**Kick-off: dancing, walking toy robot**

Our toy distributors want a battery robot that performs by itself on a table or smooth indoor floor, for children from three years. We plan 300,000 a year.

**The show.** One switch starts it. A tune plays, a lit propeller spins on its head, and lamps flash in the face, chest and hands. Arms and legs move. In each dance figure, lasting at most 4 s, it turns at least once round on the spot. It also walks sideways, at least 30 mm a step. It stands unaided when off.

**Limits**
- It stands, arms at rest, in the existing gift box: 250 mm high, 195 mm wide and 95 mm deep inside.
- Mass with cells: at most 400 g.
- Supply: 4.5 V from replaceable household cells, with two hours of play from a fresh set.

**Rough handling**
- A child will hold one limb and push another. A hand or foot must take 20 N in any position without breaking.
- A finger that stops the propeller should feel no more than 0.5 N at its tip. The propeller must also take 50 N pressed down on its tip without staying bent.
- Holding any moving outer part must not stall the drive. If something jams inside, nothing may overheat.

**Standards.** EN 71-1, EN IEC 62115 and ASTM F963. The cells must be reachable only with a tool, and the fastener must stay with its cover.

**Cost.** Aim for 4 US dollars ex works, without cells. The toy sells at about 15, so every extra motor, sensor and manual operation has to earn its place.

Processes and suppliers are open. Please come back with a layout, load cases and a verdict against each point above.

The designer's answer:

**What the dance asks of a light toy**

1. **Load cases.** I budget 328 g with cells, or 3.2 N, and allow for 365 g. The hard moments are lifting that weight with the legs spread, a child forcing one limb against another, and a hand on the propeller.

**Turning on the spot without driven feet**

2. **A pedestal under the body.** Driven feet would need a 17 g motor with its gears in each boot, and supply wires through hips that swing 70°. Instead, a turning cone 37 mm across hangs 19 mm above the floor. The legs open sideways, the body sinks, and at 46° of leg swing the cone lands. The legs go on to 70° and lift the feet clear. The cone stays down for 142° of the cam's turn and makes 142 × 40/12 = 473°.

3. **Heel wheels that roll one way.** Feet that slide equally both ways would return to where they began. Each foot has two 23 mm wheels on one axle, and a gravity pawl locks the front one against rolling back. One foot holds while the other rolls, which gives about 39 mm a step.

**One motor for limbs, spin and propeller**

4. **One size 130 motor.** Separate motors for limbs, pedestal and propeller would add two motors of 17 g, their wiring and their switching. The cost aim rules that out. Four 5:1 stages give 625:1 at the cam, so 12,000 rpm becomes 19 rpm and a figure takes 3.1 s. A branch of 9.6:1 turns the propeller at 1,250 rpm.

5. **A cam and one slide for four limbs.** An eccentric with 4.4 mm throw moves a slide 8.8 mm.
   - Racks on the slide turn the legs: 8.8 / 7.2 rad = 70°. A peg drive would need a radius of 4.4 / sin 35° = 7.7 mm. A 6.6 mm peg there leaves only 0.6 mm of wall beside the pivot hole.
   - The arms need only 41°, so pegs at 13 mm radius in slots of the same slide are enough.

**When a child holds on**

6. **Springs between cam and slide.** At landing the slide must give 3.2 × 37 / 7.2 = 16 N, or 18 N at 365 g. Two preloaded springs carry 2 × 0.84 N/mm × 11.5 mm = 19 N before they give. A held limb then squeezes them to about 35 N, and the cam can keep turning.

7. **Torque at the cam.** Squeezed springs ask at most 35 × 4.4 = 154 N mm, plus about 67 of friction at the cam's rim. The pedestal's clutch slips at 17 N mm, which adds 57. The sum is 278 N mm. The motor's rated torque gives 0.7 × 625 × 0.66 = 289, before the propeller takes its share. The held limbs and pedestal put 278 / 12.5 = 22 N on the last wheel's teeth, so they are 4.75 mm wide.

8. **A slipping propeller.** Its crown gear is squeezed between a 4 N spring and a clip and slips at about 4 N mm. At the 40 mm tip that is 0.1 N.

9. **Limb against limb.** The springs cannot help here, because the load stays in the slide.
   - A raised hand with 20 N puts 20 × 66 / 10.4 = 127 N on its peg, against about 100 N with the arm low. The peg's 4 mm neck, 2.4 mm from the middle of the slide's eye, sees about 47 MPa, and its 6.6 mm foot about 35.
   - 20 N at mid-foot, 50 mm from the hip, puts 139 N on a tooth. Module 1.2 teeth, loaded over 6.5 mm at the root, see an estimated 41 MPa.

**Power up the neck and into a spinning hub**

10. **Three AA cells across the back.** I estimate 0.55 A running. AAA cells would last about an hour and AA cells between two and three. Three AA cells at 14.7 mm pitch fit behind the gearbox.

11. **Wires and protection.** Eighteen wires of 0.9 mm are soldered, without plugs, to save cost. The hand lamps' wires pass through the arm roots. The propeller's lamps are fed by one brush on a brass ring and one on the steel shaft. The motor has its own resettable fuse, which holds 0.35 A and trips by 0.7 A. Jammed gears draw 1.0 A from fresh cells and 0.75 A at 1.25 V a cell.

**Shells that open along one line**

12. **Front and rear halves.** The shells of head, body, arms and legs part on one upright plane and pull front to back. Limb pivots, screw bosses and gear pins lie along that pull, so they need no side actions. At 300,000 a year, moulding pays for this detail.

**Making**

- Shells, gearbox and trim: injection-moulded ABS, generally 1.5 mm walls with draft. The front halves of arms and legs, which carry the pegs and teeth, are moulded in PA6 with 30% glass. The ankle bands are moulded TPE.
- Visor, chest lens, hands and propeller: clear blue PC, moulded.
- Slide, yoke, most gears and heel wheels: acetal, for sliding. The slide's has 25% glass, for strength.
- Motor pinion, pedestal pinion, crown gear, cam and pawls: PA6, so that unlike plastics run together.
- Pins, axles and shafts: cold-headed wire, with little waste. The propeller and pedestal shafts are hardened.
- Contacts and brushes: stamped phosphor bronze. Springs: coiled steel. Slip ring: sawn brass tube. Propeller bushes: turned brass. Boards: FR4.
- Bought: motor, speaker, switch, lamps, cells, two E-clips and 39 screws.

**Assembly and service**

1. Finish the pedestal and propeller on their shafts at the bench. The propeller's two bushes go on before its hub.
2. Stack pins, gears and both shafts in the rear gearbox half. Close it, then add motor, brushes and board.
3. Close the arms round their hands, and the legs round wheels and pawls.
4. Fit contacts, switch and gearbox in the rear torso. Hang the limbs on their pivots.
5. Lay in slide and springs, then cam, yoke and front plate.
6. Solder the wires to the board. Close the torso and add the shoulder caps. Solder the speaker, then close the head.
7. Insert the cells and screw on the door.

Users replace only the cells. Other repairs mean unscrewing shells, and some need soldering.

**Check against the brief**

- Gift box: met, at about 210 × 160 × 80 mm with the arms low, in 250 × 195 × 95 mm.
- Mass: met on the estimate of 328 g, against 400 g. The springs begin to give at about 380 g, so the lift sets a tighter limit than the brief. Friction in slide and hips is still to be worked out; if it exceeds the 3 N left at 328 g, the robot must get lighter.
- Figure time and turn: 3.1 s against 4 s, met on fresh cells. Worn ones miss it once the motor falls below 625 × 15 = 9,375 rpm; a steady motor voltage or faster gearing is to be worked out. The turn is 473° before clutch slip, to be tested on real floors.
- Step: 39 mm by geometry, less up to 4 mm of play in the ratchet. Grip is to be tested.
- Tune and lamps: provided, from one switch.
- Standing: to be tested. The wheels give a base only 25 mm deep. The feet's outer edges, 0.8 mm off the floor, touch only at about 13° of lean, too late to help. The centre of mass is to be worked out; if it lies near the edge, the wheels must move apart.
- 4.5 V: met, by 3 × 1.5 V. Two hours of play: to be tested.
- 20 N on a hand: to be tested. The peg's 47 MPa stands against about 100 for its glass-filled PA6. A slide 2.7 mm thick at the pegs would reach an estimated 60 MPa; at 4.05 mm it sees 40, against about 120 for its glass-filled acetal.
- 20 N on a foot: to be tested. At mid-foot, teeth of ABS would already be near their limit. At the toe tip, 68 mm out, the load rises to 190 N and about 56 MPa. If a hand is held meanwhile, its peg gets the same 190 N and up to 35 N from the squeezed springs. These 225 N put 47 × 225 / 127 = 83 MPa on the peg's neck, and would put 60 × 225 / 127 = 106 MPa on a slide 2.7 mm thick at the pegs. So the front halves of legs and arms are of glass-filled PA6, good for about 100 MPa. The slide is of glass-filled acetal, good for about 120 MPa, and half as thick again at the pegs, which brings it to 71 MPa; strength and wear are to be tested.
- Finger in the propeller: 0.1 N once it is held. The first touch also has to stop the blades' momentum and is missed: about 1.5 g at the tip, at 5.2 m/s, carries 20 mJ, which 0.5 N takes up only over 40 mm. The propeller must be geared slower and get soft edges, both to be worked out and tested.
- 50 N on a blade tip: to be tested. The shaft sees 50 × 40 / 2.65 = 755 MPa, which its steel takes only if hardened to class 10.9 (940 MPa at yield). Its bearings, 6.6 mm apart, get about 300 N each. On 3 × 1.5 mm that would be 67 MPa, which crushes ABS, so brass bushes 6 mm across spread it to 300 / (6 × 1.5) = 33 MPa, against about 40 for ABS. Both have a flange at each end. Without them the shaft's 6 mm clip and 6.4 mm collar would push the lower one out of its rib, and the propeller with it.
- Held parts: to be tested. With limbs and pedestal held, the cam takes up to 0.67 N mm of the motor's rated 0.7, and the turning propeller asks another 0.2. Holding the propeller too raises the motor's load to about 1.1 N mm, its short-time limit. That leaves no margin, and the fuse holds only 0.35 A. Torque and current on worn cells must be worked out, and the clutches slip earlier or the motor be stronger.
- Jammed gears: missed on weak cells. By calculation the fuse trips down to 1.25 V a cell, but weaker cells may hold the current just below its trip point. A thermal cut-out on the motor, in series with the fuse, must open whatever the cells; its temperature and its seat on the motor are to be worked out.
- Cell access: met, as the door needs a screwdriver. Whether the screw stays with it is to be tested. Its 2.3 mm thread cannot fall back through the 1.9 mm lip round its neck, but might be turned out again; the lip must then be tighter.
- EN 71-1, EN IEC 62115 and ASTM F963: to be tested.
- Cost: not costed. The 4 dollars stay open until parts, screwing and soldering are priced. One motor, no sensors, no plugs, headed pins and shells without side actions serve it.

**Next**

1. Work out the slower propeller with soft edges and the motor's thermal cut-out, and draw both into the model that follows, which has neither yet.
2. Keep it from release until both pass, and the sums and tests still open above: both changes guard the child.

design.py (build123d, millimetres) builds the pieces and their assembly, and ends with product, the parts list, where each made piece names the folder of its shop programs. Its other words: bodies: what moves as one, the first standing still; joins: how the copies of a body hold; joints: a tree, each at 0 in the pose drawn; loops: pins that close a linkage; couples: gears, screws, belts and cables; followers: pushed along until they touch; rolls: how it runs on the floor; springs: their two ends; cables: drawn only; order: each copy with the way it comes from, and how far; show: about six seconds of the product at work; along: threaded on before the wire is fixed; window: a spring in windows of both bodies; bends: pressed aside as the other moves; yearly: how many are made in a year; spec: the ratings, loads, sizes and flows of such a product; drives: what moves each axis; balances: it walks, flies, swims or balances. Part 1 of 4:

FILE: design.py
"""Dancing, walking toy robot. x is the robot's right, y its front, z up; the shells part at y = 0 and pull along y."""

import math
from functools import cache

from build123d import *


REAR, FRONT = -1, 1
SIDES = (1, -1)  # right, left
WALL = 1.5
DRAFT = 1.0
BOSS_DRAFT = 0.8
GAP = 0.15  # round a piece that lies in a window
GROOVE_W, GROOVE_DEPTH = 0.6, 0.3  # panel lines
DIMPLE_D = 2.6
FAR = 45  # beyond every shell, along y

# Screws: 2.3 self-tapping, through a counterbored tube of the rear shell into a post of the front one
SCREW_D, SCREW_HEAD_D, SCREW_HEAD_H = 2.3, 4.4, 1.9
PILOT_D, CLEAR_D, COUNTERBORE_D = 1.8, 2.5, 4.8
TUBE_D, POST_D = 7.2, 4.6
SPIGOT, SEAT = 1.0, 2.5  # the post enters the tube, and the head bears, this far behind the parting
STUD_D, STUD_HEAD_D, STUD_HEAD_H = 2.0, 3.6, 0.9  # staked studs of the lenses

# Head
HEAD_Z, HEAD_HALF_W = 154, 56
HEAD_ROWS = [(0, 39.7, 34), (12, 38.8, 33.2), (24, 35.7, 30.8), (34, 31, 27.2), (42, 25.2, 22.9), (47, 20.1, 19.2), (51, 15.1, 15)]  # x, half depth, half height
EAR_X, EAR_END, EAR_STUB_R = 49, 58, 11.1
EAR_PROFILE = [(17.3, 49), (14.3, 53), (12.7, 57.6), (12.3, 58)]  # radius, x
HEAD_SCREWS = [(s * x, z) for s in SIDES for x, z in ((25, 177.2), (41, 139))]
HEAD_DIMPLES = [(31, 152), (-31, 152), (0, 166)]
NAPE_LINE = [(25, 171.3), (39, 179)]
BROW_LINE = [(19.5, 168.8), (39, 179)]
FOREHEAD_LINE = [(21, 175.3), (34, 183)]
CHIN_LINE = [(14.5, 140.5), (20, 127)]
SPEAKER_Z, SPEAKER_Y, SPEAKER_D, SPEAKER_H = 149, -30.5, 28, 5
SPEAKER_TAB = (1.4, 8.9, 3.9)  # its solder pads
GRILLE_HOLE_D, GRILLE_RINGS = 1.8, [(5, 6), (10, 12)]  # radius, holes
VISOR = [(0, 140, 60), (17, 141.7, 60), (33.6, 147, 0.6), (34.5, 159.8, 0.6), (24.6, 168, 0.6), (20.8, 163.2, 0.6), (0, 164.8, 60)]  # x, z, corner radius
VISOR_STUDS, VISOR_STUD_Y = [(s * 37.2, 153.5) for s in SIDES], 20.5
EYE_X, EYE_Z, EYE_RINGS = 15, 153, (4, 7)
FACET_PITCH, FACET_RIB, FACET_DEPTH = 5, 0.8, 0.3
CROWN = [(20.3, -12, 2), (21.7, 0, 0), (19, 24.3, 2)]  # x, y
CROWN_TAB_X, CROWN_TAB_Y, CROWN_SEAM, CROWN_HOLE_D = 26.5, 3.5, 0.1, 9.6  # the hole clears the propeller's stem as it leans in its bearings, and catches it in a knock
FLANGE = 1.5  # of lenses and crown, behind the shell
NECK_W, NECK_DEPTH, NECK_R, NECK_TOP = 45, 31, 13, 126

# Torso: control contours at each depth, from the bottom to the top of the right half (x, z)
TORSO_Z, TORSO_HALF_W, TORSO_HALF_H = 85, 43, 36
WAIST = [(12, 48.5), (32, 49), (41.5, 55), (43.8, 72), (42, 90), (40, 105), (36.5, 121), (26, 121.2)]
BACK = [(0, WAIST),
        (10, [(12, 49.2), (32, 50), (40.6, 56), (41.8, 72), (40, 90), (37, 105), (33, 120.4), (24, 120.7)]),
        (15, [(12, 49.8), (30.5, 51), (37.8, 57), (38.8, 72), (37.4, 90), (34.8, 105), (32, 119.7), (23, 120.1)]),
        (25, [(11, 51.3), (24, 53.3), (30.8, 58.5), (31.3, 72), (31.2, 90), (30.6, 105), (30.2, 117.4), (22, 117.8)]),
        (31, [(10, 53.6), (20, 56), (25.8, 60.5), (26.4, 73), (26.4, 90), (26, 104), (25, 113.6), (18, 114.2)]),
        (33.6, [(8, 59.5), (16, 61), (21.5, 64.5), (22.4, 75), (22.4, 89), (21.8, 102), (20, 109.4), (13, 110.2)]),
        (35.8, [(5, 72), (9, 72.5), (12, 75), (12.5, 80), (12.5, 87), (12, 94), (10.5, 98), (6, 98.5)]),
        (36, [(2, 81), (3.5, 81.3), (4.6, 82.3), (5, 84), (5, 86), (4.8, 88), (4, 89.6), (2, 90)])]
CHEST = [(0, WAIST),
         (10, [(12, 49), (32, 50), (41, 56), (43.2, 72), (41.4, 90), (38.6, 105), (34, 120.6), (24, 120.8)]),
         (17, [(12, 49.6), (29.5, 52.5), (37, 60), (39.4, 74), (38.2, 90), (35, 105), (31, 119.4), (21, 119.8)]),
         (24, [(10, 53), (22.5, 57), (29.5, 65), (31.4, 77), (30.8, 90), (28.4, 103), (24.5, 115), (16, 116.2)]),
         (29.5, [(7, 61), (15.5, 64.5), (21, 71), (22.6, 80), (22.2, 89), (20.4, 99), (17, 107), (10, 108.6)]),
         (32.8, [(3.5, 73), (8, 74.5), (11, 78), (12, 83), (11.8, 88), (10.8, 93), (8.6, 97), (4.5, 98)]),
         (33, [(1.3, 81.5), (2.8, 82), (3.8, 83.2), (4.2, 85), (4.1, 86.6), (3.7, 88.2), (2.8, 89.5), (1.3, 90)])]
BELLY_Z, BELLY_HALF_W, BELLY_HALF_H, BELLY_DEPTH = 62, 36, 24.5, {REAR: 31, FRONT: 26.5}
CHEST_WINDOW = [(0, 74.3, 60), (17.8, 76.3, 0.6), (27, 90, 0.6), (18, 105, 0.6), (0, 105.3, 60)]
CHEST_STUDS, CHEST_STUD_Y = [(s * 30.6, 90) for s in SIDES], 17
CHEST_DOTS, CHEST_DOT_D = [(s * x, z) for s in SIDES for x, z in ((6, 68.5), (17.5, 70))], 5.4
COLLAR_LINE = [(16.5, 115.5), (16.5, 119)]
RIB_LINES = [[(28.5, 90.3), (39, 92.5)], [(27, 86.6), (39, 85.4)]]
HIP_JOINT_Y, SHOULDER_JOINT_Y = 3, -1  # where the pivots of the two shells meet
STEM_D, STEM_TOP = 7.5, 43.8  # the pedestal's stem
ARM_SLOT_Z, ARM_STOP_X, LEG_SLOT_X, LEG_STOP = 101.1, 36.3, 16.8, (34.5, 38.5, 71.7)  # each limb meets the torso 2 to 3 degrees past either end of its swing

# Battery bay, door and switch
CELL_D, CELL_L, CELL_PITCH, CELL_Z = 14.3, 50.3, 14.7, 90  # IEC LR6 (AA)
BAY_HALF_W, BAY_HALF_H, BAY_FLOOR = 27.2, 22.1, -13.4
TRENCH_W, TRENCH_FLOOR = 2.3, -7.4  # at each end of the bay, so that the contacts are long enough to spring
CELL_Y = BAY_FLOOR - CELL_D / 2
DOOR_HALF_W, DOOR_BOTTOM, DOOR_TOP = 28.6, 66, 114
DOOR_EAR, DOOR_EAR_BOTTOM, DOOR_EAR_Y = (10, 18.4), 57.5, -29.8
DOOR_SCREW, DOOR_SCREW_Y = (14.2, 63.6), -31.6
CAPTIVE_L, CAPTIVE_THREAD, CAPTIVE_PITCH, CAPTIVE_NECK_D = 10, 4.4, 1, 1.6  # the door's screw stays in the door (EN IEC 62115, ASTM F963)
LIP_D, LIP_T = 1.9, 0.9  # its thread is driven through this lip once; after that the neck turns and slides in it
DOOR_PILOT_Y = DOOR_SCREW_Y + CAPTIVE_L - CAPTIVE_THREAD  # the thread leaves the torso's pilot before it reaches the lip
DOOR_PILOT_END = DOOR_SCREW_Y + CAPTIVE_L + 1
DOOR_TAB_X, DOOR_TAB_W, DOOR_TAB_Y, DOOR_TAB_REACH = 13, 6, -24, 1.6
DOOR_LINES = [[(17.4, 99.7), (21.8, 113.6)], [(14.5, 81.3), (20.2, 66.8)]]
DOOR_DIMPLE, DOOR_RIBS = (0, 90.5), (-16, 16)
LATCH, LATCH_TOP, LATCH_BOTTOM, LATCH_Y, LATCH_T, LATCH_CATCH_Y = (-17.4, -10.2), 63.6, 56, -19, 1.1, -27.6
SWITCH_Z, SWITCH_Y, SWITCH_BODY, SWITCH_TRAVEL = 57, -27, (12.7, 8, 6.9), 4
SWITCH_LEVER, SWITCH_PIN_PITCH = (4, 5.5, 3.6), 4.7
STRIP_T, STRIP_R, STRIP_CORNER, WIRE_HOLE_D = 0.3, 0.6, 0.4, 1  # contacts: strip, inner bend radius, corners
CONTACT_W, CONTACT_TAB_W, CONTACT_TAB_L, CONTACT_BASE, CONTACT_TAG, CONTACT_BARB = 8, 4, 4.5, 1.6, 3.2, 0.3
SLOT_LEAD, SLOT_GRIP = 0.12, 0.02  # a tab's slot is so much wider than the strip at its mouth, and so much narrower at its end
CONTACT_BENDS, CONTACT_TIP, CONTACT_FREE = [(2, 9.5), (11, -39)], 3, 5  # straight length, then angle; free, a finger leans further: 1.5 to 3.5 N on cells of 49.2 to 50.5

# Arms, about the shoulder, as raised: x runs down the arm
SHOULDER_X, SHOULDER_Z, ARM_DROP = 36.5, 111.5, 40
ROOT_R, ROOT_HALF_T, PIVOT_PLAY = 9.8, 3.9, 0.3
CAP_R, CAP_Y, CAP_TRIM_R, CAP_TRIM_AT, CAP_ANGLE, CAP_TRIM_DRAFT = 10.1, 2, 17.7, 14.1, 26, 6
LUG_R, LUG_Y = 7.4, 5.8
ARM_HALF_T, PAD_RISE = 8.1, 0.4
UPPER_ARM = [(10.3, -5.4, 1.5), (18, -8.4, 25), (26.6, -9, 1.2), (26.8, 8.2, 1.2), (18, 11.5, 40), (7.8, 12.9, 1.5)], [2, 2, 0.8, 4.2, 4.5, 1]
FOREARM = [(27.8, -9.6, 2), (35, -13.6, 18), (43.6, -14, 1.2), (49.3, -2.2, 1.2), (41, 6, 40), (28.2, 13.4, 3)], [2, 2, 0.8, 4, 4.5, 0.8]
ELBOW = [(23, -7.4, 1), (32, -7.4, 1), (32, 6.6, 1), (23, 6.6, 1)], [2, 0.5, 2.5, 0.5]
ARM_PADS = [[(13, -5, 1.2), (22.6, -6.9, 1.2), (22.8, 4, 1.2), (12.2, 6, 1.2)], [(31.8, -9.4, 1.2), (40.4, -11.6, 1.2), (43.2, -3.2, 1.2), (30.8, 4, 1.2)]]
ARM_CUFFS = [[(23.9, -9.4, 0.8), (27, -9.6, 0.8), (27.1, 2, 0.8), (24, 2, 0.8)], [(41, -14.4, 0.8), (43.8, -14.6, 0.8), (47.6, -6.6, 0.8), (44.9, -5.3, 0.8)]]
ARM_SCREWS = [(17.2, 0.8), (37, -5.2)]
WIRE_NOTCH_ANGLE = 205
WRIST, WRIST_ANGLE = (46.45, -8.1), -25.4
PEG_D, PEG_FOOT_D, PEG_CORE_D, PEG_RADIUS, PEG_RISE = 4, 6.6, 2.6, 13, 1  # the peg stands inboard, this far above the pivot when the arm is down
ARM_HORN = (-0.9, -13.4)  # the corner of its lever that meets the torso's stop
PEG_ANGLE = 180 - math.degrees(math.asin(PEG_RISE / PEG_RADIUS)) + ARM_DROP

# Hands, about the wrist: x runs to the fingers, y to the back of the hand
HAND = [(0.3, -6.4, 2), (6, -8.6, 8), (15.6, -8.5, 2), (15.6, 8.5, 2), (6, 8.6, 8), (0.3, 6.4, 2)]
HAND_BACK, HAND_PALM, HAND_WALL = 6.2, 5.4, 1.3  # two glued halves, so that the curled fingers and the lamp's room leave the mould
HAND_PLATE = [(1.5, -4.2, 2), (13, -6.4, 2), (13, 6.4, 2), (1.5, 4.2, 2)]
FINGER_PITCH, FINGER_W, FINGER_T = 4.1, 4.3, 4
FINGER_PATH, FINGER_SHORT = [(12.6, 3.2), (16.8, 2.4), (21, -6.4)], 0.8  # the outer two are shorter
THUMB_ROOT, THUMB_TIP = (7.4, -3.6, 6), (9.6, -11.5, 6.4)
LED3_D, LED3_FLANGE_D, LED5_D, LED5_FLANGE_D, HAND_LED_X = 3, 3.8, 5, 5.8, 3.2  # T-1 and T-1 3/4 lamps
WRIST_NECK, WRIST_FLANGE, WRIST_FLANGE_AT = (5.6, 8), (8, 10.4), (-3.4, -1.9)

# Legs, about the hip, as standing
HIP_X, HIP_Z = 24, 55.5
DRUM_R, DRUM_HALF_T, HIP_BALL_R, HIP_RING_R = 13, 5, 15, 14.1
HIP_NOTCH = [(12.6, 49), (12.4, 63), (8, 73.8)]  # half depth, z
THIGH = [(-5, -26, 1), (19.3, -18.6, 1), (19.7, -7, 0.8), (-7.2, -14.9, 0.8)], [0.4, 10, 0.4, 9.5]
THIGH_HALF_T, THIGH_SCREWS = 12, [(15, -12.4), (-1.8, -20.6)]
ANKLE_AT, ANKLE_ANGLE, ANKLE_HALF_W, ANKLE_HALF_T, BAND_T, BAND_H = (7.7, -23.7), 17, 10.3, 9.4, 1.4, 2.6
BOOT = [(-3.3, -54.8, 10.8), (30, -54.3, 1), (34.5, -41, 12), (27.3, -28.4, 25), (20.6, -21.3, 1.2), (-3.9, -28.8, 1.5)], [0.6, 1.6, 7, 6.2, 3.4, 1]
BOOT_EDGE = [(12.8, -57.3), (24.5, -39), (38.9, -33)]  # where the toe cap meets it
BOOT_HALF_T = 15.6
BOOT_ARCH, BOOT_ARCH_RISE = [(-1.6, -53.2, 9), (12, -53.2, 1.5), (23.2, -38.6, 1.5), (19.5, -30.2, 7), (7, -30.2, 9), (-1.9, -38, 6)], 0.7  # raised round the toe cap's disc
HEEL_OPENING = [(-8, -60), (20, -60), (22.9, -43.6), (12, -35.8), (-8, -35.8)]
WHEEL_AT, WHEEL_R, WHEEL_W, WHEEL_Y, WHEEL_RIBS = (7.5, -44), 11.5, 4, 8.4, 56
HEEL_PINS, HEEL_PIN_D, HEEL_WEB = [(11.5, -29.2), (21, -32)], 2.2, 2.4  # the heel between the wheels is a piece of its own, as it would undercut the boot
TOE = [(8, -54.6, 1), (44.2, -53, 1), (43, -42.4, 6), (29, -35.4, 20), (8, -33, 1)], [0.6, 14, 7, 5, 0.5]
TOE_HALF_T, TOE_SCREW = 14.8, (22, -50)
HUB_AT, HUB_R, HUB_DOME_R, HUB_FLOOR, HUB_FACE = (14, -42.8), 9.8, 4.2, 14, 15.9
STRAP = [(9.3, -54.7, 0.4), (14.3, -54.6, 0.4), (25.3, -39.6, 0.4), (18, -40, 0), (11.8, -51, 0.8)]
AXLE_D, AXLE_L = 2, 27
RATCHET_R, RATCHET_DEPTH, RATCHET_TEETH, RATCHET_W = 3.7, 0.7, 18, 3  # on each wheel's hub
PAWL_AT, PAWL_PIN_D, PAWL_EYE_D, PAWL_Y, PAWL_LIFT = (-5.4, 3.8), 2.6, 4.7, (5.4, 8.1), 10  # from the axle

# Pedestal
PEDESTAL_Z, PEDESTAL_R, PEDESTAL_TOP_R, PEDESTAL_TOP, DISC_T, DISC_RIBS = 19, 18.5, 8, 36.3, 1.6, 72
DISC_RECESS = 0.6  # depth of the recesses in the face that it stands on
SPIN_SHAFT_D, SPIN_SHAFT_Z = 2.5, (28, 70)
SPIN_COLLAR_D, SPIN_COLLAR_Z = 4.8, (60.1, 61.3)  # under the gearbox's rib, which the pinion lies on: the shaft is held both ways
CLUTCH_RING, CLUTCH_SLEEVE_D, CLUTCH_SEAT_Z = (4.4, 6.4), 4.6, 21  # the cone slips on its hub at 17 N mm, which brings the robot up to its spin in 0.2 s
CLUTCH_SPRING = (0.6, 6.1, 7, 18.8, 12)  # wire, outside, active coils, free and fitted length: 7.7 N

# Propeller, about the middle of its blades: y is its axis
PROP_Z, PROP_ANGLE, PROP_SPAN, BLADE_W, BLADE_HALF_T, PROP_WALL = 195.5, -23, 80, 12, 2.5, 1.3
PROP_HUB_R, PROP_HUB_BOTTOM, PROP_HUB_TOP, PROP_STEM_D, PROP_STEM_BOTTOM = 11.8, -4, 14.1, 8, -12.5
POD_L, POD_D, POD_Y, POD_Z = 16, 6.4, 5.5, 13.6
ARCH_ANGLE, ARCH_W, ARCH_R, ARCH_RISE = 47, 4.4, 9, 0.35  # four arched panels on the hub
PROP_PIN_X, PROP_PIN_Z, PROP_PIN_D = (26, 35.5), 3.9, 1.3
PROP_PINS = [(s * x, t * PROP_PIN_Z) for s in SIDES for t in SIDES for x in PROP_PIN_X]
PROP_LOCATOR, PROP_SLOT = [(s * PROP_PIN_X[0], PROP_PIN_Z) for s in SIDES]  # one close socket and one slot along the blade set the halves to each other
PROP_SOCKET_ROOM, PROP_SOCKET_FLOOR = 0.4, -2.3  # the slot is so much longer than its pin, and the other six sockets so much wider
PROP_BOARD, PROP_BOARD_Y, PROP_LEAD_X, PROP_LEAD_D = (72, 4.6, 0.8), -1.1, 2.9, 1
PROP_SHAFT_D, PROP_SHAFT_Z, PROP_COLLAR_D, PROP_COLLAR_Z = 3, (152.2, 196.5), 6.4, (160.4, 161.1)
PROP_TAIL_D, PROP_STEP_Y = 2, -4  # the hub stops on the step; the board is soldered to the end of the tail, clear of the hub's seat
RING_D, RING_BORE, RING_Z = 6.5, 5.7, (177, PROP_Z + PROP_STEM_BOTTOM)  # on a spigot of the stem
# The crown gear is loose on the shaft, squeezed between a spring and a clip. It slips at 4 N mm, twice what the propeller takes and 0.7 N on a tooth.
PROP_SPRING = (0.5, 6.1, 3, 8.6, 5.2)  # wire, outside, active coils, free and fitted length: 4.1 N
CLIP_GROOVE_D, CLIP_D, CLIP_MOUTH, CLIP_T, CLIP_PLAY = 2.5, 6, 2.1, 0.4, 0.1  # E-ring JIS B 2805, size 2.5

# Gears
MODULE, PRESSURE_ANGLE, SHIFT, SPIN_SHIFT, BACKLASH = 0.5, 20, 0.35, 0.2, 0.1
PINION_TEETH, WHEEL_TEETH, IDLER_TEETH, PROP_CROWN_TEETH, SPIN_CROWN_TEETH, SPIN_PINION_TEETH = 10, 50, 40, 24, 40, 12
GEAR_W, GEAR_STEP, GEAR_L, END_PLAY = 2, 3.9, 8.6, 0.2
PIN_D, PIN_L, PIN_SEAT, PIN_BOSS_D, IDLER_PIN_Y, IDLER_COLLAR = 2, 13, 2.5, 3.7, (-12.5, 9.5), (3.2, 0.9)  # the pins stand still, and the gears turn on them
KNURLED, PRESS, GLUED, SLIP, RUN, PIN_CHAMFER = 0.01, 0.04, 0.06, 0.12, 0.2, 0.2  # fits, on a diameter; a knurl's crests stand 0.2 over its wire, and the motor's maker asks 0.04 on the smooth shaft
MOTOR_Z, MOTOR_Y, MOTOR_D, MOTOR_FLATS, MOTOR_L, MOTOR_BOSS_D, MOTOR_SHAFT_L = 138, -3.9, 20.1, 15.1, 25, 6.1, 9  # size 130
MOTOR_TAB_X, MOTOR_TAB_L = 6.6, 3
STAGE = MODULE * (PINION_TEETH + WHEEL_TEETH) / 2
GEARS = [(MOTOR_Z - STAGE * (k + 1), -7.9 + GEAR_STEP * k) for k in range(3)]  # z, and y of the wheel's back
CAM_Z, CAM_WHEEL_Y = MOTOR_Z - 4 * STAGE, (3.75, 8.5)  # limbs and pedestal held at once ask 0.22 + 0.06 N m of this wheel: 22 N, and 30 MPa in a tooth
IDLER_Z, IDLER_Y, IDLER_L = MOTOR_Z + MODULE * (PINION_TEETH + IDLER_TEETH) / 2, -9.4, 5
MOTOR_PINION_Y = (-9.3, -5.7)  # its gated end looks away from the motor, and stands clear of the rear wall
SPIN_PINION_Z = (63.8, 66, 70)  # hub, teeth, top
PROP_CROWN_Z, PROP_CROWN_T, PROP_CROWN_TOP = IDLER_Z + MODULE * (PINION_TEETH / 2 + SHIFT + 1.25), 1.4, 159.6  # the root of its teeth, its disc, its hub

# Cam, yoke and slide
CAM_SPEED = 115  # degrees a second: the motor at 12,000 rpm through 625 to 1
CAM_THROW, CAM_R, CAM_HUB_R, CAM_SHAFT_D, CAM_SHAFT_Y = 4.4, 9.6, 4.8, 3, (-10.2, 16.1)
RACK_KNEE, RACK_WEB, BAR_RIM, BAR_FILLET, SLIDE_HALF_W = 55.4, 14.8, 5.2, 7, 17.4
YOKE_KNEE, YOKE_TOP = 63, 117
DOG_W, DOG_H, DOG_RADII = 2.2, 1.3, (2.3, 4.5)
# Two springs lie in windows of both yoke and slide. Up to their 19 N the two move as one (lifting the robot takes 18 N); a limb that is
# forced or held squeezes them, either way and at any angle of the cam, so that cam and gears get no more than 35 N.
LINK_SPRING, LINK_X, LINK_Z = (0.6, 5.5, 13, 31.5, 20), 4.2, 94.3  # wire, outside, active coils, free and fitted length
LINK_TONGUE, LINK_LEAD = (2.6, 4, 1.5), 0.6  # wide, long, thick
SLIDE_Y, YOKE_Y, SLIDE_PLAY, OVERTRAVEL = (10.7, 13.4), (13.5, 16.2), 0.15, 0.5
PEG_EYE_BACK = 9.35  # round the arms' pegs the slide is half as thick again: a forced foot and a held hand put 225 N on a peg
CAM_Y = (13.6, 16.1)
HIP_MODULE, HIP_TEETH, HIP_SHIFT, HIP_FLARE = 1.2, 12, 0.3, 0.4
SECTOR_TEETH, SECTOR_RISE, SECTOR_TOP, SECTOR_BEVEL = 3, 12, 11.8, 25  # standing, the lowest tooth points inboard and so many degrees up
RACK_Y, RACK_BACK = (5.3, SECTOR_TOP), 12.4
HIP_PITCH_R = HIP_MODULE * HIP_TEETH / 2
STROKE = 2 * CAM_THROW
HIP_SWING = math.degrees(STROKE / HIP_PITCH_R)
ARM_SWING = math.degrees(math.asin(PEG_RISE / PEG_RADIUS) + math.asin((STROKE - PEG_RISE) / PEG_RADIUS))
GUIDES = [(s * x, z) for s in SIDES for x, z in ((12.2, 98), (5.2, 58.2))]
PLATE_Y = (16.4, 17.9)

# Gearbox, with the lamps, brushes and board that it carries
BOX = [(9, 44, 3), (9, 65.6, 1), (15.1, 71.7, 6), (15.1, 146, 6), (12.9, 153, 6), (12.9, 170, 3)]
BOX_REAR, BOX_FRONT = -11.5, 10.5
BOX_SCREWS = [(s * x, z) for s in SIDES for x, z in ((8.3, 165.6), (5.3, 47.8))]
BOX_LUGS = [(s * 18.6, z) for s in SIDES for z in (73.5, 98)]
HEAD_LUGS = [(s * 18.3, 156) for s in SIDES]
BEARING_RIBS = [(61.6, 63.6), (161.8, 163.5)]
BUSH_D, BUSH_FLANGE_D, BUSH_FLANGE_T, BUSH_GROOVE = 6, 7.6, 0.5, 1.9  # of the propeller shaft: 50 N on a blade tip puts 300 N on each, which would crush ABS under the bare shaft
BUSH_Z = (BEARING_RIBS[1][0] - 0.1 - BUSH_FLANGE_T, BOX[-1][1] + 0.15 - BUSH_GROOVE - BUSH_FLANGE_T)  # their lower ends: one sits in the rib, one in the gearbox's top wall
CLIP_Z = (PROP_CROWN_Z - CLIP_T, BUSH_Z[0] + BUSH_GROOVE + 2 * BUSH_FLANGE_T + 0.05)  # under the crown gear, and on the bush that the propeller shaft's collar lies under
COVER_SCREWS = [(s * 10.4, MOTOR_Z + s * 9.4) for s in SIDES]
VISOR_LED_Z, CHEST_LED_Z, LED_SOCKET_H = 156, 91, 5.4
BRUSHES = [(1, 179, RING_D), (-1, 172.6, PROP_SHAFT_D)]  # side, z, and the diameter that it bears on
BRUSH_X, BRUSH_W, BRUSH_T, BRUSH_PAD, BRUSH_TAG, BRUSH_OVER = 12, 2.4, 0.15, (6.4, 5.2), 5, 2.5
BRUSH_BEND, BRUSH_FREE, BRUSH_RISE = (4, -8), 7, 1.05  # free, the leaf leans 1 mm further: 0.3 N, and still 0.15 when the shaft leans away
BOARD, BOARD_Z, BOARD_Y, BOARD_SCREWS = (29, 30, 1.2), 150, -16.5, [(s * 11, 150) for s in SIDES]
WIRE_D, WIRE_BEND, PAD_PITCH, PAD_Z = 0.9, 3, 2.6, 13  # the wire pads lie along the upper and the lower edge


# ---------------------------------------------------------------- outlines and bodies along y


def slope(degrees):
    return math.tan(math.radians(degrees))


def polar(radius, degrees, about=(0, 0)):
    return about[0] + radius * math.cos(math.radians(degrees)), about[1] + radius * math.sin(math.radians(degrees))


def both(half):
    """A whole outline from its right half."""
    return [*half, *[(-p[0], *p[1:]) for p in reversed(half) if p[0]]]


def rect(x0, x1, z0, z1, radius=0):
    x0, x1 = sorted((x0, x1))
    return [(x0, z0, radius), (x1, z0, radius), (x1, z1, radius), (x0, z1, radius)]


def corners(points, y, inset=0.0, shrink=None):
    """(before, corner, after, turn) at each (x, z, corner radius) of an outline at y; its sides move in by inset (one value, or one a side) and its radii by shrink."""
    count, spots = len(points), [Vector(p[0], y, p[1]) for p in points]
    ways = [(spots[(k + 1) % count] - spots[k]).normalized() for k in range(count)]
    hand = math.copysign(1, sum(a.X * b.Z - a.Z * b.X for a, b in zip(spots, spots[1:] + spots[:1])))
    inward = [Vector(-w.Z, 0, w.X) * hand for w in ways]
    insets = inset if isinstance(inset, list) else [inset] * count
    shrink = inset if shrink is None else shrink
    turns = [math.atan2(ways[k].dot(inward[k - 1]), ways[k].dot(ways[k - 1])) for k in range(count)]
    moved = [spots[k] + inward[k] * insets[k] + ways[k] * ((insets[k - 1] - insets[k] * math.cos(t)) / math.sin(t)) for k, t in enumerate(turns)]
    lengths = [(moved[(k + 1) % count] - moved[k]).dot(ways[k]) for k in range(count)]
    assert min(lengths) > 0, "the inset swallows a side"
    radii = [max(p[2] - math.copysign(1, t) * shrink, 0.3) if len(p) > 2 and p[2] else 0 for p, t in zip(points, turns)]
    reach = [r * math.tan(abs(t) / 2) for r, t in zip(radii, turns)]
    fit = [min(1, 0.94 * lengths[k] / (reach[k] + reach[(k + 1) % count] or 1e-9)) for k in range(count)]
    reach = [r * min(fit[k], fit[k - 1]) for k, r in enumerate(reach)]
    return [(p - ways[k - 1] * reach[k], p, p + ways[k] * reach[k], abs(turns[k])) for k, p in enumerate(moved)]


def outline(points, y, inset=0.0):
    spots, edges = corners(points, y, inset), []
    for (before, corner, after, _), following in zip(spots, spots[1:] + spots[:1]):
        if before != after:
            edges.append(Edge.make_tangent_arc(before, corner - before, after))
        edges.append(Edge.make_line(after, following[0]))
    return Wire(edges)


def sculpted(contours, blend):
    """A smooth solid through control contours, each a list of Bezier sides; blend groups a column of control points into Bezier spans."""
    faces = [Face(Wire([Edge.make_bezier(*side) if len(side) > 2 else Edge.make_line(*side) for side in contour])) for contour in (contours[0], contours[-1])]
    for sides in zip(*contours):
        faces += [Face.make_bezier_surface([list(span) for span in patch]) for patch in zip(*[blend(list(column)) for column in zip(*sides)])]
    return Solid(Shell(faces)).fix()


def spans(points, closed=False):
    """The Bezier spans of the smooth curve that a control polygon holds."""
    points = points[-1:] + points + points[:1] if closed else [points[0] * 2 - points[1], *points[1:-1], points[-1] * 2 - points[-2]]
    return [((a + b) / 2, b, (b + c) / 2) for a, b, c in zip(points, points[1:], points[2:])]


def slab(points, y0, y1, draft=0.0, grow=0.0):
    """An outline drawn from y0 to y1; it widens on the way by the draft."""
    if not draft:
        return Solid.extrude(Face(outline(points, y0, -grow)), (0, y1 - y0, 0))
    return Solid.make_loft([outline(points, y0, -grow), outline(points, y1, -grow - abs(y1 - y0) * slope(draft))], ruled=True)


def post(at, y0, y1, d, draft=BOSS_DRAFT):
    """A round boss or hole at (x, z): d at y0, widening toward y1 by the draft."""
    base, length = Plane((at[0], y0, at[1]), x_dir=(0.6, 0, 0.8), z_dir=(0, y1 - y0, 0)), abs(y1 - y0)
    return Solid.make_cone(d / 2, d / 2 + length * slope(draft), length, base) if draft else Solid.make_cylinder(d / 2, length, base)


def turned(profile, at=(0, 0)):
    """A profile of (radius, y) revolved about y at (x, z)."""
    section = Face(Wire.make_polygon([(r, y, 0) for r, y in profile]))
    return Pos(at[0], 0, at[1]) * Solid.revolve(section, 360, Axis.Y).rotate(Axis.Y, 37)


def pillow(shape, depth, side, wall=0.0, full=0.85, base=0.0):
    """A rounded body on an outline: each side rolls in by its own inset on the way up to depth. With wall: the room inside."""
    points, insets = shape
    high, contours = depth - wall - base, []
    for roll, rise in ((0, 0), (0, full), (1 - full, 0.98), (1, 1)):
        spots, sides = corners(points, side * (base + rise * high), [wall + e * roll + rise * high * slope(2) for e in insets], wall), []
        for (before, corner, after, turn), following in zip(spots, spots[1:] + spots[:1]):
            pull = 4 / 3 * math.tan(turn / 4) / math.tan(turn / 2)
            sides += [(before, before + (corner - before) * pull, after + (corner - after) * pull, after), (after, following[0])]
        contours.append(sides)
    return sculpted(contours, lambda column: [column])


def stroke(line, width=GROOVE_W):
    """The outline of a panel line."""
    spots = [Vector(x, z) for x, z in line]
    across = [Vector(a.Y - b.Y, b.X - a.X).normalized() for a, b in zip(spots, spots[1:])]
    mitres = [(a + b) * (width / 2 / (1 + a.dot(b))) for a, b in zip(across[:1] + across, across + across[-1:])]
    return [(p.X, p.Y) for p in [s + m for s, m in zip(spots, mitres)] + [s - m for s, m in zip(spots, mitres)][::-1]]


def across_middle(line):
    """A panel line from its right half."""
    return [(-x, z) for x, z in reversed(line)] + line


def half_space(side, start=0.0):
    return slab(rect(-150, 150, -100, 250), side * start, side * 100)


def ovoid(rows, z, side):
    """An egg along x through rows of (x, half depth, half height), alike to right and left."""
    rows = [(-x, a, b) for x, a, b in reversed(rows[1:])] + rows
    return Solid.make_loft([Wire(Edge.make_ellipse(a, b, Plane((x, 0, z), x_dir=(0, -side, 0), z_dir=(1, 0, 0)))) for x, a, b in rows])


def screw_tubes(places):
    return [post(at, 0, -FAR, TUBE_D) for at in places]


def screw_bores(places, face=0.0):
    """Socket for the post, clearance hole and counterbore of a rear shell."""
    bore, socket, clear = COUNTERBORE_D / 2, POST_D / 2 + 0.1, CLEAR_D / 2
    profile = [(0, 1), (socket + 0.1, 1), (socket, -SPIGOT), (clear, -SPIGOT), (clear, -SEAT), (bore, -SEAT), (bore + FAR * slope(BOSS_DRAFT), -FAR), (0, -FAR)]
    return [turned([(r, y + face) for r, y in profile], at) for at in places]


def screw_posts(places):
    return [post(at, -SPIGOT, FAR, POST_D) for at in places]


def pilot(at, y0, y1):
    """The cored hole of a self-tapping screw, with its lead-in at y0."""
    way, r = math.copysign(1, y1 - y0), PILOT_D / 2
    return turned([(0, y0 - way * 0.2), (r + 0.5, y0 - way * 0.2), (r + 0.03, y0 + way * 0.3), (r + 0.03 - abs(y1 - y0) * slope(BOSS_DRAFT), y1), (0, y1)], at)


def stud(at, y, staked):
    """A stud that stands back from a front shell through a lens, to y; before it is staked its head is more stud."""
    r, head = STUD_D / 2, STUD_HEAD_D / 2
    tip = y - STUD_HEAD_H * (head / r) ** 2
    end = [(head, y), (head, y - STUD_HEAD_H), (0, y - STUD_HEAD_H)] if staked else [(r - 0.04, tip), (0, tip)]
    return turned([(0, FAR), (r + 0.45, FAR), (r, y), *end], at)


# ---------------------------------------------------------------- head


@cache
def head_skin(side, wall=0.0):
    """The head's egg, or what lies a wall inside it."""
    _, depth, height = HEAD_ROWS[0]
    return ovoid([(x * (1 - wall / HEAD_HALF_W), a * (1 - wall / depth), b * (1 - wall / height)) for x, a, b in HEAD_ROWS], HEAD_Z, side)


def about_ears(profile):
    """A profile of (radius, x) revolved about the line through the ears."""
    return Solid.revolve(Face(Wire.make_polygon([(x, 0.6 * r, HEAD_Z + 0.8 * r) for r, x in profile])), 360, Axis((0, 0, HEAD_Z), (1, 0, 0)))


@cache
def head_half(side, wall=0.0):
    """The ear caps are glued on stubs of the rear shell alone; the front one slides out from under their rims."""
    seat, end, r = EAR_X + 0.6 - wall, EAR_END - 1.6 - wall, EAR_STUB_R - wall
    with BuildPart() as half:
        add(head_skin(side, wall))
        if side == REAR:
            add(about_ears([(0, -seat), (FAR, 2 - seat), (FAR, seat - 2), (0, seat)]), mode=Mode.INTERSECT)
            add(about_ears([(0, -end), (r - 0.1, 0.5 - end), (r, 10 - end), (r, end - 10), (r - 0.1, end - 0.5), (0, end)]))
            add(half_space(side), mode=Mode.INTERSECT)
        else:
            add(slab(rect(-EAR_X, EAR_X, HEAD_Z - FAR, HEAD_Z + FAR), 0, FAR, -BOSS_DRAFT, -0.05 - wall), mode=Mode.INTERSECT)
    return half.part


def upright(points, z0, z1, grow=0.0):
    """A plan of (x, y, corner radius) drawn from z0 to z1."""
    return slab(points, -z0, -z1, grow=grow).rotate(Axis.X, -90)


def neck(grow, z0, z1):
    return upright(rect(-NECK_W / 2, NECK_W / 2, -NECK_DEPTH / 2, NECK_DEPTH / 2, NECK_R), z0, z1, grow)


def head_openings():
    """For the neck and the crown."""
    return [neck(GAP, HEAD_Z - 60, HEAD_Z - 20), upright(both(CROWN), HEAD_Z + 15, HEAD_Z + 60, GAP)]


def panel_lines(cutters, floor):
    """Shallow grooves: what of the cutters lies outside a skin just under the surface."""
    return [s for c in cutters for s in c.cut(floor).solids()]


def make_head_rear():
    ring = SPEAKER_D / 2
    grille = [(0, SPEAKER_Z), *[polar(r, 90 + 360 * k / n, (0, SPEAKER_Z)) for r, n in GRILLE_RINGS for k in range(n)]]
    with BuildPart() as room:
        add(head_half(REAR, WALL))
        add(screw_tubes(HEAD_SCREWS), mode=Mode.SUBTRACT)
        add([post(at, BOX_REAR, -FAR, POST_D) for at in HEAD_LUGS], mode=Mode.SUBTRACT)  # the gearbox's posts
        add(turned([(ring + 0.1, SPEAKER_Y + 2), (ring + 1.3, SPEAKER_Y + 2), (ring + 1.5, -FAR), (ring - 1.3, -FAR), (ring - 1.1, SPEAKER_Y), (ring + 0.05, SPEAKER_Y)], (0, SPEAKER_Z)), mode=Mode.SUBTRACT)  # speaker seat
    with BuildPart() as shell:
        add(head_half(REAR))
        add(room.part, mode=Mode.SUBTRACT)
        add(head_openings() + screw_bores(HEAD_SCREWS), mode=Mode.SUBTRACT)
        add([pilot(at, BOX_REAR, BOX_REAR - 15) for at in HEAD_LUGS], mode=Mode.SUBTRACT)
        add([post(at, SPEAKER_Y - 1, -FAR, GRILLE_HOLE_D, 0) for at in grille], mode=Mode.SUBTRACT)
        lines = [slab(stroke(across_middle(NAPE_LINE)), 1, -FAR), *[post(at, -20, -FAR, DIMPLE_D, 0) for at in HEAD_DIMPLES]]
        add(panel_lines(lines, head_skin(REAR, GROOVE_DEPTH)), mode=Mode.SUBTRACT)
    return shell.part


def make_head_front(staked=True):
    with BuildPart() as room:
        add(head_half(FRONT, WALL))
        add(screw_posts(HEAD_SCREWS) + [stud(at, VISOR_STUD_Y, staked) for at in VISOR_STUDS], mode=Mode.SUBTRACT)
    with BuildPart() as shell:
        add(head_half(FRONT))
        add(room.part, mode=Mode.SUBTRACT)
        add([post(at, -SPIGOT, 0, POST_D) for at in HEAD_SCREWS])
        add(head_openings() + [pilot(at, -SPIGOT, 14) for at in HEAD_SCREWS], mode=Mode.SUBTRACT)
        add(slab(both(VISOR), 15, FAR, grow=GAP), mode=Mode.SUBTRACT)
        lines = [*[slab(stroke(across_middle(line)), -1, FAR) for line in (BROW_LINE, FOREHEAD_LINE)], *[slab(stroke([(s * x, z) for x, z in CHIN_LINE]), 5, FAR) for s in SIDES]]
        add(panel_lines(lines, head_skin(FRONT, GROOVE_DEPTH)), mode=Mode.SUBTRACT)
    return shell.part


def inlay(skin, window, flange, hollow):
    """A panel that fills a window flush, with a flange behind the shell. skin(wall) is the body that lies so far inside."""
    with BuildPart() as panel:
        add(skin(0.0) & window)
        add(skin(WALL + 0.1) & flange)
        add(skin(2 * WALL + 0.1), mode=Mode.SUBTRACT)
        add(skin(WALL - 0.1) & hollow, mode=Mode.SUBTRACT)
    return panel.part


def lattice(window, start):
    """The ribs between the diamonds that fit into a window."""
    field, step = Face(outline(window, 0, 1.5)), FACET_PITCH / 2
    box, half = field.bounding_box(), step - FACET_RIB / math.sqrt(2)
    across, up = int(box.max.X / step), int(box.size.Z / 2 / step)
    spots = [(i * step, box.center().Z + k * step) for i in range(-across, across + 1) for k in range(-up, up + 1) if (i + k) % 2]
    diamonds = [[polar(half, 90 * n, at) for n in range(4)] for at in spots]
    holes = [outline(diamond, start) for diamond in diamonds if all(field.is_inside((x, 0, z)) for x, z in diamond)]
    return Solid.extrude(Face(outline(window, start, 0.6), holes), (0, FAR - start, 0))


def lens(skin, window, studs, stud_y, start):
    with BuildPart() as flange:
        add(slab(window, start, FAR, grow=FLANGE))
        add([post(at, start, FAR, 6.4, 0) for at in studs])
    with BuildPart() as glass:
        add(inlay(skin, slab(window, start, FAR), flange.part, slab(window, start, FAR, grow=-1.2)))
        add((skin(WALL - 0.6) & lattice(window, start)).cut(skin(WALL - 0.1 + FACET_DEPTH)))
        add([post(at, stud_y, FAR, 4.8) & skin(WALL + 0.8) for at in studs])  # seats for the studs' heads
        add([post(at, stud_y - 1, FAR, STUD_D + 0.12, DRAFT) for at in studs], mode=Mode.SUBTRACT)
    return glass.part


def make_visor():
    with BuildPart() as visor:
        add(lens(lambda wall: head_skin(FRONT, wall), both(VISOR), VISOR_STUDS, VISOR_STUD_Y, 10))
        eyes = [turned([(r, 20), (r + GROOVE_W, 20), (r + GROOVE_W, FAR), (r, FAR)], (s * EYE_X, EYE_Z)) for s in SIDES for r in EYE_RINGS]
        add(panel_lines(eyes, head_skin(FRONT, GROOVE_DEPTH)), mode=Mode.SUBTRACT)
    return visor.part


@cache
def crown():
    z0, z1 = HEAD_Z + 12, HEAD_Z + FAR
    with BuildPart() as flange:
        add(upright(both(CROWN), z0, z1, FLANGE))
        add(upright(rect(-CROWN_TAB_X, CROWN_TAB_X, -CROWN_TAB_Y, CROWN_TAB_Y, 1), z0, z1))  # tabs that reach over the screws
    with BuildPart() as whole:
        add(inlay(lambda wall: head_skin(FRONT, wall), upright(both(CROWN), z0, z1), flange.part, upright(both(CROWN), z0, z1, -1.2)))
        with BuildSketch(Plane.XY.offset(z0)):
            Circle(CROWN_HOLE_D / 2)
        extrude(amount=FAR, mode=Mode.SUBTRACT)
    return whole.part


def crown_half(side):
    """The head's seam runs through the crown, whose halves close round the propeller's stem."""
    with BuildPart() as half:
        add(crown())
        add(half_space(side, CROWN_SEAM / 2), mode=Mode.INTERSECT)
    return half.part


def make_crown_insert():
    return crown_half(FRONT)


def make_rear_crown_insert():
    return crown_half(REAR)


def make_ear_cap():
    """Along y from its seat."""
    top, r = EAR_END - EAR_X, EAR_STUB_R
    with BuildPart() as cap:
        with BuildSketch():
            Polygon(*[(radius, x - EAR_X) for radius, x in EAR_PROFILE], (0, top), (0, top - 1.4), (r - 0.05, top - 1.4), (r + 0.05, 3.6), (r + 1.5, 3.2), (r + 4.2, 0), align=None)
        revolve(axis=Axis.Y)
        with Locations((0, top, 0)):
            Box(0.4, 0.4, 2 * EAR_PROFILE[0][0], mode=Mode.SUBTRACT)  # carries the head's seam across
    return cap.part


# ---------------------------------------------------------------- torso


@cache
def torso_skin(side, wall=0.0):
    """The back or the chest, or what lies a wall inside it."""
    contours = BACK if side == REAR else CHEST
    fx, fy, fz = 1 - wall / TORSO_HALF_W, 1 - wall / contours[-1][0], 1 - wall / TORSO_HALF_H
    return sculpted([spans([Vector(x * fx, side * depth * fy, TORSO_Z + (z - TORSO_Z) * fz) for x, z in both(points)], closed=True) for depth, points in contours], spans)


@cache
def torso_half(side, wall=0.0):
    steps = [(math.sin(math.radians(a)), math.cos(math.radians(a))) for a in (0, 18, 36, 54, 70)]
    belly = ovoid([((BELLY_HALF_W - wall) * s, (BELLY_DEPTH[side] - wall) * c, (BELLY_HALF_H - wall) * c) for s, c in steps], BELLY_Z, side)
    hips = [Pos(s * HIP_X, 0, HIP_Z) * Rot(0, -s * 40, 0) * Rot(0, 0, -side * 90) * Solid.make_sphere(HIP_BALL_R - wall) for s in SIDES]
    collar = neck(-wall, NECK_TOP - 14, NECK_TOP + 5) & slab(rect(-FAR, FAR, 100, NECK_TOP + 2 * bool(wall)), 0, side * FAR, -DRAFT)
    with BuildPart() as half:
        add(torso_skin(side, wall))
        for body in (belly, *hips):
            add(body & half_space(side))
        add(collar)
    return half.part


def recess_centre(s):
    x, z = polar(CAP_TRIM_AT, CAP_ANGLE, (SHOULDER_X, SHOULDER_Z))
    return s * x, z


def shoulder_recess(s, side, grow=0.0, draft=CAP_TRIM_DRAFT):
    """Where the torso gives way to a shoulder cap."""
    return post(recess_centre(s), side * (ROOT_HALF_T + PIVOT_PLAY), side * 26, 2 * (CAP_TRIM_R + grow), draft)


def leg_stop(s, side, start=0.0):
    """A pad under the notch's roof, which the thigh meets."""
    x0, x1, z = LEG_STOP
    return slab(rect(s * x0, s * x1, z + abs(start) * slope(BOSS_DRAFT), HIP_NOTCH[-1][1] + 1), start, side * FAR, BOSS_DRAFT)


def limb_openings(side):
    """Slots for the roots of arms and legs, the notches that the thighs swing into, and the hole for the pedestal's stem."""
    cuts = [upright(rect(-STEM_D / 2, STEM_D / 2, -STEM_D / 2, STEM_D / 2, STEM_D / 2), 0, STEM_TOP, 0.6)]
    for s in SIDES:
        arm = rect(s * (SHOULDER_X - ROOT_R - 0.6), s * 2 * SHOULDER_X, ARM_SLOT_Z, NECK_TOP + 10)
        leg = [(s * x, z) for x, z in ((LEG_SLOT_X, 20), (2 * SHOULDER_X, 20), (2 * SHOULDER_X, HIP_Z + 14), (LEG_SLOT_X, HIP_Z + 14))]
        cuts += [slab(arm, side * (ROOT_HALF_T + PIVOT_PLAY), -side, 2), slab(leg, side * (DRUM_HALF_T + PIVOT_PLAY), -side, 2)]
        notch = Face(Wire.make_polygon([(s * (HIP_X + 5), side * y, z) for y, z in [(-1, HIP_NOTCH[0][1] - 0.5), *HIP_NOTCH, (-1, HIP_NOTCH[-1][1] + 0.4)]]))
        cuts += Solid.extrude(notch, (s * FAR, 0, 0)).cut(post((s * HIP_X, HIP_Z), -side * 2, side * FAR, 2 * HIP_RING_R - 0.2), leg_stop(s, side, -side * 2)).solids()
    return cuts


def torso_walls(side):
    """Walls behind the shoulder caps and round the hip notches."""
    walls, top, slot = [], HIP_NOTCH[-1][1], DRUM_HALF_T + PIVOT_PLAY
    for s in SIDES:
        ring = turned([(HIP_RING_R - 1.3, side * slot), (HIP_RING_R + 0.1, side * slot), (HIP_RING_R + 0.6, side * FAR), (HIP_RING_R - 1.8, side * FAR)], (s * HIP_X, HIP_Z))
        walls += [shoulder_recess(s, side, WALL, CAP_TRIM_DRAFT - 2.2), ring & slab(rect(s * (HIP_X + 8), s * FAR, HIP_Z - 8, top), 0, side * FAR, BOSS_DRAFT)]
        walls.append(slab(rect(s * (HIP_X + 7), s * FAR, top - 0.4, top + 1.8), 0, side * FAR, BOSS_DRAFT))
        walls.append(slab(rect(s * (HIP_X + 7), s * (HIP_X + 8.4), HIP_Z + 10.4, top), side * slot, side * FAR, BOSS_DRAFT))
        walls.append(leg_stop(s, side))
    return walls


def shoulder_lug(s, side, end):
    """The lug under a shoulder cap, and its share of the arm's pivot, which ends at y = end."""
    face = side * (ROOT_HALF_T + PIVOT_PLAY)
    lug = turned([(0, end), (TUBE_D / 2 - 0.4, end), (TUBE_D / 2 - 0.1, end + side * 0.3), (TUBE_D / 2, face), (LUG_R, face), (LUG_R, side * LUG_Y), (0, side * LUG_Y)], (s * SHOULDER_X, SHOULDER_Z))
    return lug & post(recess_centre(s), -FAR, FAR, 2 * (CAP_TRIM_R + WALL) - 0.1, 0)


SHOULDERS, HIPS = [(s * SHOULDER_X, SHOULDER_Z) for s in SIDES], [(s * HIP_X, HIP_Z) for s in SIDES]
DOOR = [(-DOOR_HALF_W, DOOR_BOTTOM, 2), (DOOR_HALF_W, DOOR_BOTTOM, 2), (DOOR_HALF_W, DOOR_TOP, 1), (-DOOR_HALF_W, DOOR_TOP, 1)]
BAY = rect(-BAY_HALF_W, BAY_HALF_W, CELL_Z - BAY_HALF_H, CELL_Z + BAY_HALF_H, 1)
CONTACTS = [(1, CELL_Z - CELL_PITCH / 2), (-1, CELL_Z + CELL_PITCH / 2), (1, CELL_Z + CELL_PITCH), (-1, CELL_Z - CELL_PITCH)]  # two bridges, plus, minus
CONTACT_X = BAY_HALF_W - 0.15

def make_torso_rear():
    sx, _, sz = SWITCH_BODY
    with BuildPart() as room:
        add(torso_half(REAR, WALL))
        add(slab(BAY, BAY_FLOOR + WALL, -FAR, 6, WALL), mode=Mode.SUBTRACT)
        add(trenches(WALL), mode=Mode.SUBTRACT)
        for wall in torso_walls(REAR):
            add(wall, mode=Mode.SUBTRACT)
        add([turned([(0, 0), (TUBE_D / 2, 0), (TUBE_D / 2 + 0.06, -DRUM_HALF_T - PIVOT_PLAY), (4.5, -DRUM_HALF_T - PIVOT_PLAY), (5.1, -FAR), (0, -FAR)], at) for at in HIPS], mode=Mode.SUBTRACT)
        add([post(at, -WALL, BAY_FLOOR, POST_D) for at in BOX_LUGS], mode=Mode.SUBTRACT)  # the gearbox's posts
        add(slab(rect(-sx / 2 - 1.4, sx / 2 + 1.4, SWITCH_Z - sz / 2 - 1.4, SWITCH_Z + sz / 2 + 1.4), SWITCH_Y + 3, -FAR, DRAFT), mode=Mode.SUBTRACT)  # switch seat
        add(slab(rect(sx / 2, DOOR_EAR[1] + 2.4, DOOR_EAR_BOTTOM - WALL, DOOR_BOTTOM + 1), DOOR_EAR_Y + WALL, -FAR, DRAFT), mode=Mode.SUBTRACT)
        add(post(DOOR_SCREW, DOOR_PILOT_END + 1.2, -FAR, POST_D + 0.6), mode=Mode.SUBTRACT)
        add(slab(rect(LATCH[0] - 2.6, -sx / 2, LATCH_TOP - 3.4, LATCH_TOP - 1.2), LATCH_CATCH_Y, -FAR, DRAFT), mode=Mode.SUBTRACT)  # the latch's catch
    with BuildPart() as shell:
        add(torso_half(REAR))
        add(room.part, mode=Mode.SUBTRACT)
        add([shoulder_recess(s, REAR) for s in SIDES], mode=Mode.SUBTRACT)
        for opening in limb_openings(REAR):
            add(opening, mode=Mode.SUBTRACT)
        add([shoulder_lug(s, REAR, SHOULDER_JOINT_Y) for s in SIDES])
        add([post(at, HIP_JOINT_Y, -DRUM_HALF_T - 1, TUBE_D - 0.06) for at in HIPS])
        add([post(at, 1, -LUG_Y - 1, CLEAR_D, 0) for at in SHOULDERS] + screw_bores(HIPS, HIP_JOINT_Y), mode=Mode.SUBTRACT)
        add([pilot(at, -WALL, BAY_FLOOR + WALL) for at in BOX_LUGS], mode=Mode.SUBTRACT)
        add(slab(BAY, BAY_FLOOR, -FAR, DRAFT), mode=Mode.SUBTRACT)
        add(trenches(), mode=Mode.SUBTRACT)
        add(slab(DOOR, -15, -FAR, BOSS_DRAFT, 0.15).cut(torso_skin(REAR, WALL + 0.1)), mode=Mode.SUBTRACT)  # the door's ledge
        add(slab(rect(*DOOR_EAR, DOOR_EAR_BOTTOM, DOOR_BOTTOM + 3, 1), DOOR_EAR_Y, -FAR, DRAFT, 0.2), mode=Mode.SUBTRACT)
        add([post(DOOR_SCREW, DOOR_PILOT_Y, DOOR_EAR_Y - 1, CLEAR_D + 0.1), pilot(DOOR_SCREW, DOOR_PILOT_Y, DOOR_PILOT_END)], mode=Mode.SUBTRACT)
        add([slab(rect(-BAY_HALF_W - 0.5, BAY_HALF_W + 0.5, z - 0.5, z + 0.5), BAY_FLOOR - 3, BAY_FLOOR + 0.5, 12) & slab(rect(-20, 20, z - 5, z + 5), 0, -FAR) for z in (CELL_Z - CELL_PITCH / 2, CELL_Z + CELL_PITCH / 2)])  # between the cells
        for cut in [*contact_slots(), *tab_pockets(), *[slab(door_tab(s, -3, 0.1), DOOR_TAB_Y, -FAR, DRAFT, 0.2) for s in SIDES], latch_well(), *switch_cuts()]:
            add(cut, mode=Mode.SUBTRACT)
    return shell.part


def trenches(grow=0.0):
    reach = CELL_PITCH + CONTACT_W / 2 + 0.4
    return [slab(rect(s * (BAY_HALF_W - TRENCH_W), s * CONTACT_X, CELL_Z - reach, CELL_Z + reach), TRENCH_FLOOR + grow, BAY_FLOOR - 0.5, BOSS_DRAFT, grow) for s in SIDES]


def contact_slots():
    """One under each finger. It wedges the tab in line with the trench's wall, so that the finger cannot rock back from its cell."""
    face, half = CONTACT_X - STRIP_T, CONTACT_TAB_W / 2 - SLOT_GRIP
    mouth, end = TRENCH_FLOOR - 0.1, TRENCH_FLOOR + WALL + 0.1
    plan = [(face - SLOT_LEAD, mouth), (CONTACT_X, mouth), (CONTACT_X, end), (face + SLOT_GRIP, end), (face + SLOT_GRIP, end - 0.4)]
    return [upright([(s * x, y) for x, y in plan], z - half, z + half) for s in SIDES for _, z in CELLS]


def door_tab(s, z0, z1):
    return rect(s * DOOR_TAB_X - DOOR_TAB_W / 2, s * DOOR_TAB_X + DOOR_TAB_W / 2, DOOR_TOP + z0, DOOR_TOP + z1)


def tab_pockets():
    """The door's tabs hook into these; they open to the inside."""
    return [slab(door_tab(s, -3, DOOR_TAB_REACH), DOOR_TAB_Y - 1.4, BAY_FLOOR + 3, DRAFT, 0.25) for s in SIDES]


def latch_well(grow=0.0):
    x0, x1, step = LATCH[0] - 0.3, LATCH[1] + 0.3, LATCH_TOP - 1.5
    plan = [(x0, LATCH_BOTTOM - 0.3), (x1, LATCH_BOTTOM - 0.3), (x1, step), (x1 + 1.2, step), (x1 + 1.2, DOOR_BOTTOM + 2.6), (x0 - 1.2, DOOR_BOTTOM + 2.6), (x0 - 1.2, step), (x0, step)]
    return slab(plan, LATCH_Y + 1, -FAR, BOSS_DRAFT, grow)


def switch_cuts():
    (sx, _, sz), (lx, _, lz) = SWITCH_BODY, SWITCH_LEVER
    return [slab(rect(-sx / 2, sx / 2, SWITCH_Z - sz / 2, SWITCH_Z + sz / 2), SWITCH_Y, SWITCH_Y + 4, DRAFT, 0.05),
            slab(rect(-(lx + SWITCH_TRAVEL) / 2, (lx + SWITCH_TRAVEL) / 2, SWITCH_Z - lz / 2, SWITCH_Z + lz / 2), SWITCH_Y + 1, -FAR, DRAFT, 0.5)]


def make_torso_front(staked=True):
    shoulder = SECTOR_TOP + PIVOT_PLAY
    with BuildPart() as room:
        add(torso_half(FRONT, WALL))
        for wall in torso_walls(FRONT):
            add(wall, mode=Mode.SUBTRACT)
        add([slab(rect(s * ARM_STOP_X, s * FAR, ARM_SLOT_Z - 3.6, ARM_SLOT_Z - 0.2), 0, FAR, BOSS_DRAFT) for s in SIDES], mode=Mode.SUBTRACT)  # the raised arms' stops
        end = HIP_JOINT_Y - SPIGOT
        add([turned([(0, end), (POST_D / 2, end), (POST_D / 2, HIP_JOINT_Y + 0.1), (TUBE_D / 2 - 0.3, HIP_JOINT_Y + 0.1), (TUBE_D / 2 - 0.07, HIP_JOINT_Y + 0.4), (TUBE_D / 2, shoulder), (4.3, shoulder), (4.9, FAR), (0, FAR)], at) for at in HIPS], mode=Mode.SUBTRACT)
        add([stud(at, CHEST_STUD_Y, staked) for at in CHEST_STUDS], mode=Mode.SUBTRACT)
    with BuildPart() as shell:
        add(torso_half(FRONT))
        add(room.part, mode=Mode.SUBTRACT)
        add([shoulder_recess(s, FRONT) for s in SIDES], mode=Mode.SUBTRACT)
        for opening in limb_openings(FRONT):
            add(opening.cut(*[post(at, 0, FAR, TUBE_D + 1, 0) for at in HIPS]), mode=Mode.SUBTRACT)
        add([shoulder_lug(s, FRONT, SHOULDER_JOINT_Y) for s in SIDES])
        add([turned([(0, -2), (CLEAR_D / 2, -2), (CLEAR_D / 2, 0.5), (POST_D / 2 + 0.05, 0.5), (POST_D / 2 + 0.15, LUG_Y + 1), (0, LUG_Y + 1)], at) for at in SHOULDERS], mode=Mode.SUBTRACT)
        add([pilot(at, end, 17) for at in HIPS], mode=Mode.SUBTRACT)
        add([slab(both(CHEST_WINDOW), 15, FAR, grow=GAP), *[post(at, 15, FAR, CHEST_DOT_D, 0) for at in CHEST_DOTS]], mode=Mode.SUBTRACT)
        lines = [across_middle(COLLAR_LINE), *[[(s * x, z) for x, z in line] for line in RIB_LINES for s in SIDES]]
        add(panel_lines([slab(stroke(line), 16, FAR) for line in lines], torso_skin(FRONT, GROOVE_DEPTH)), mode=Mode.SUBTRACT)
    return shell.part


def make_chest_lens():
    with BuildPart() as glass:
        add(lens(lambda wall: torso_skin(FRONT, wall), both(CHEST_WINDOW), CHEST_STUDS, CHEST_STUD_Y, 10))
    return glass.part


def sideways(profile, x0, x1):
    """A profile of (y, z, corner radius) drawn from x0 to x1."""
    return slab(profile, -x0, -x1).rotate(Axis.Z, 90)
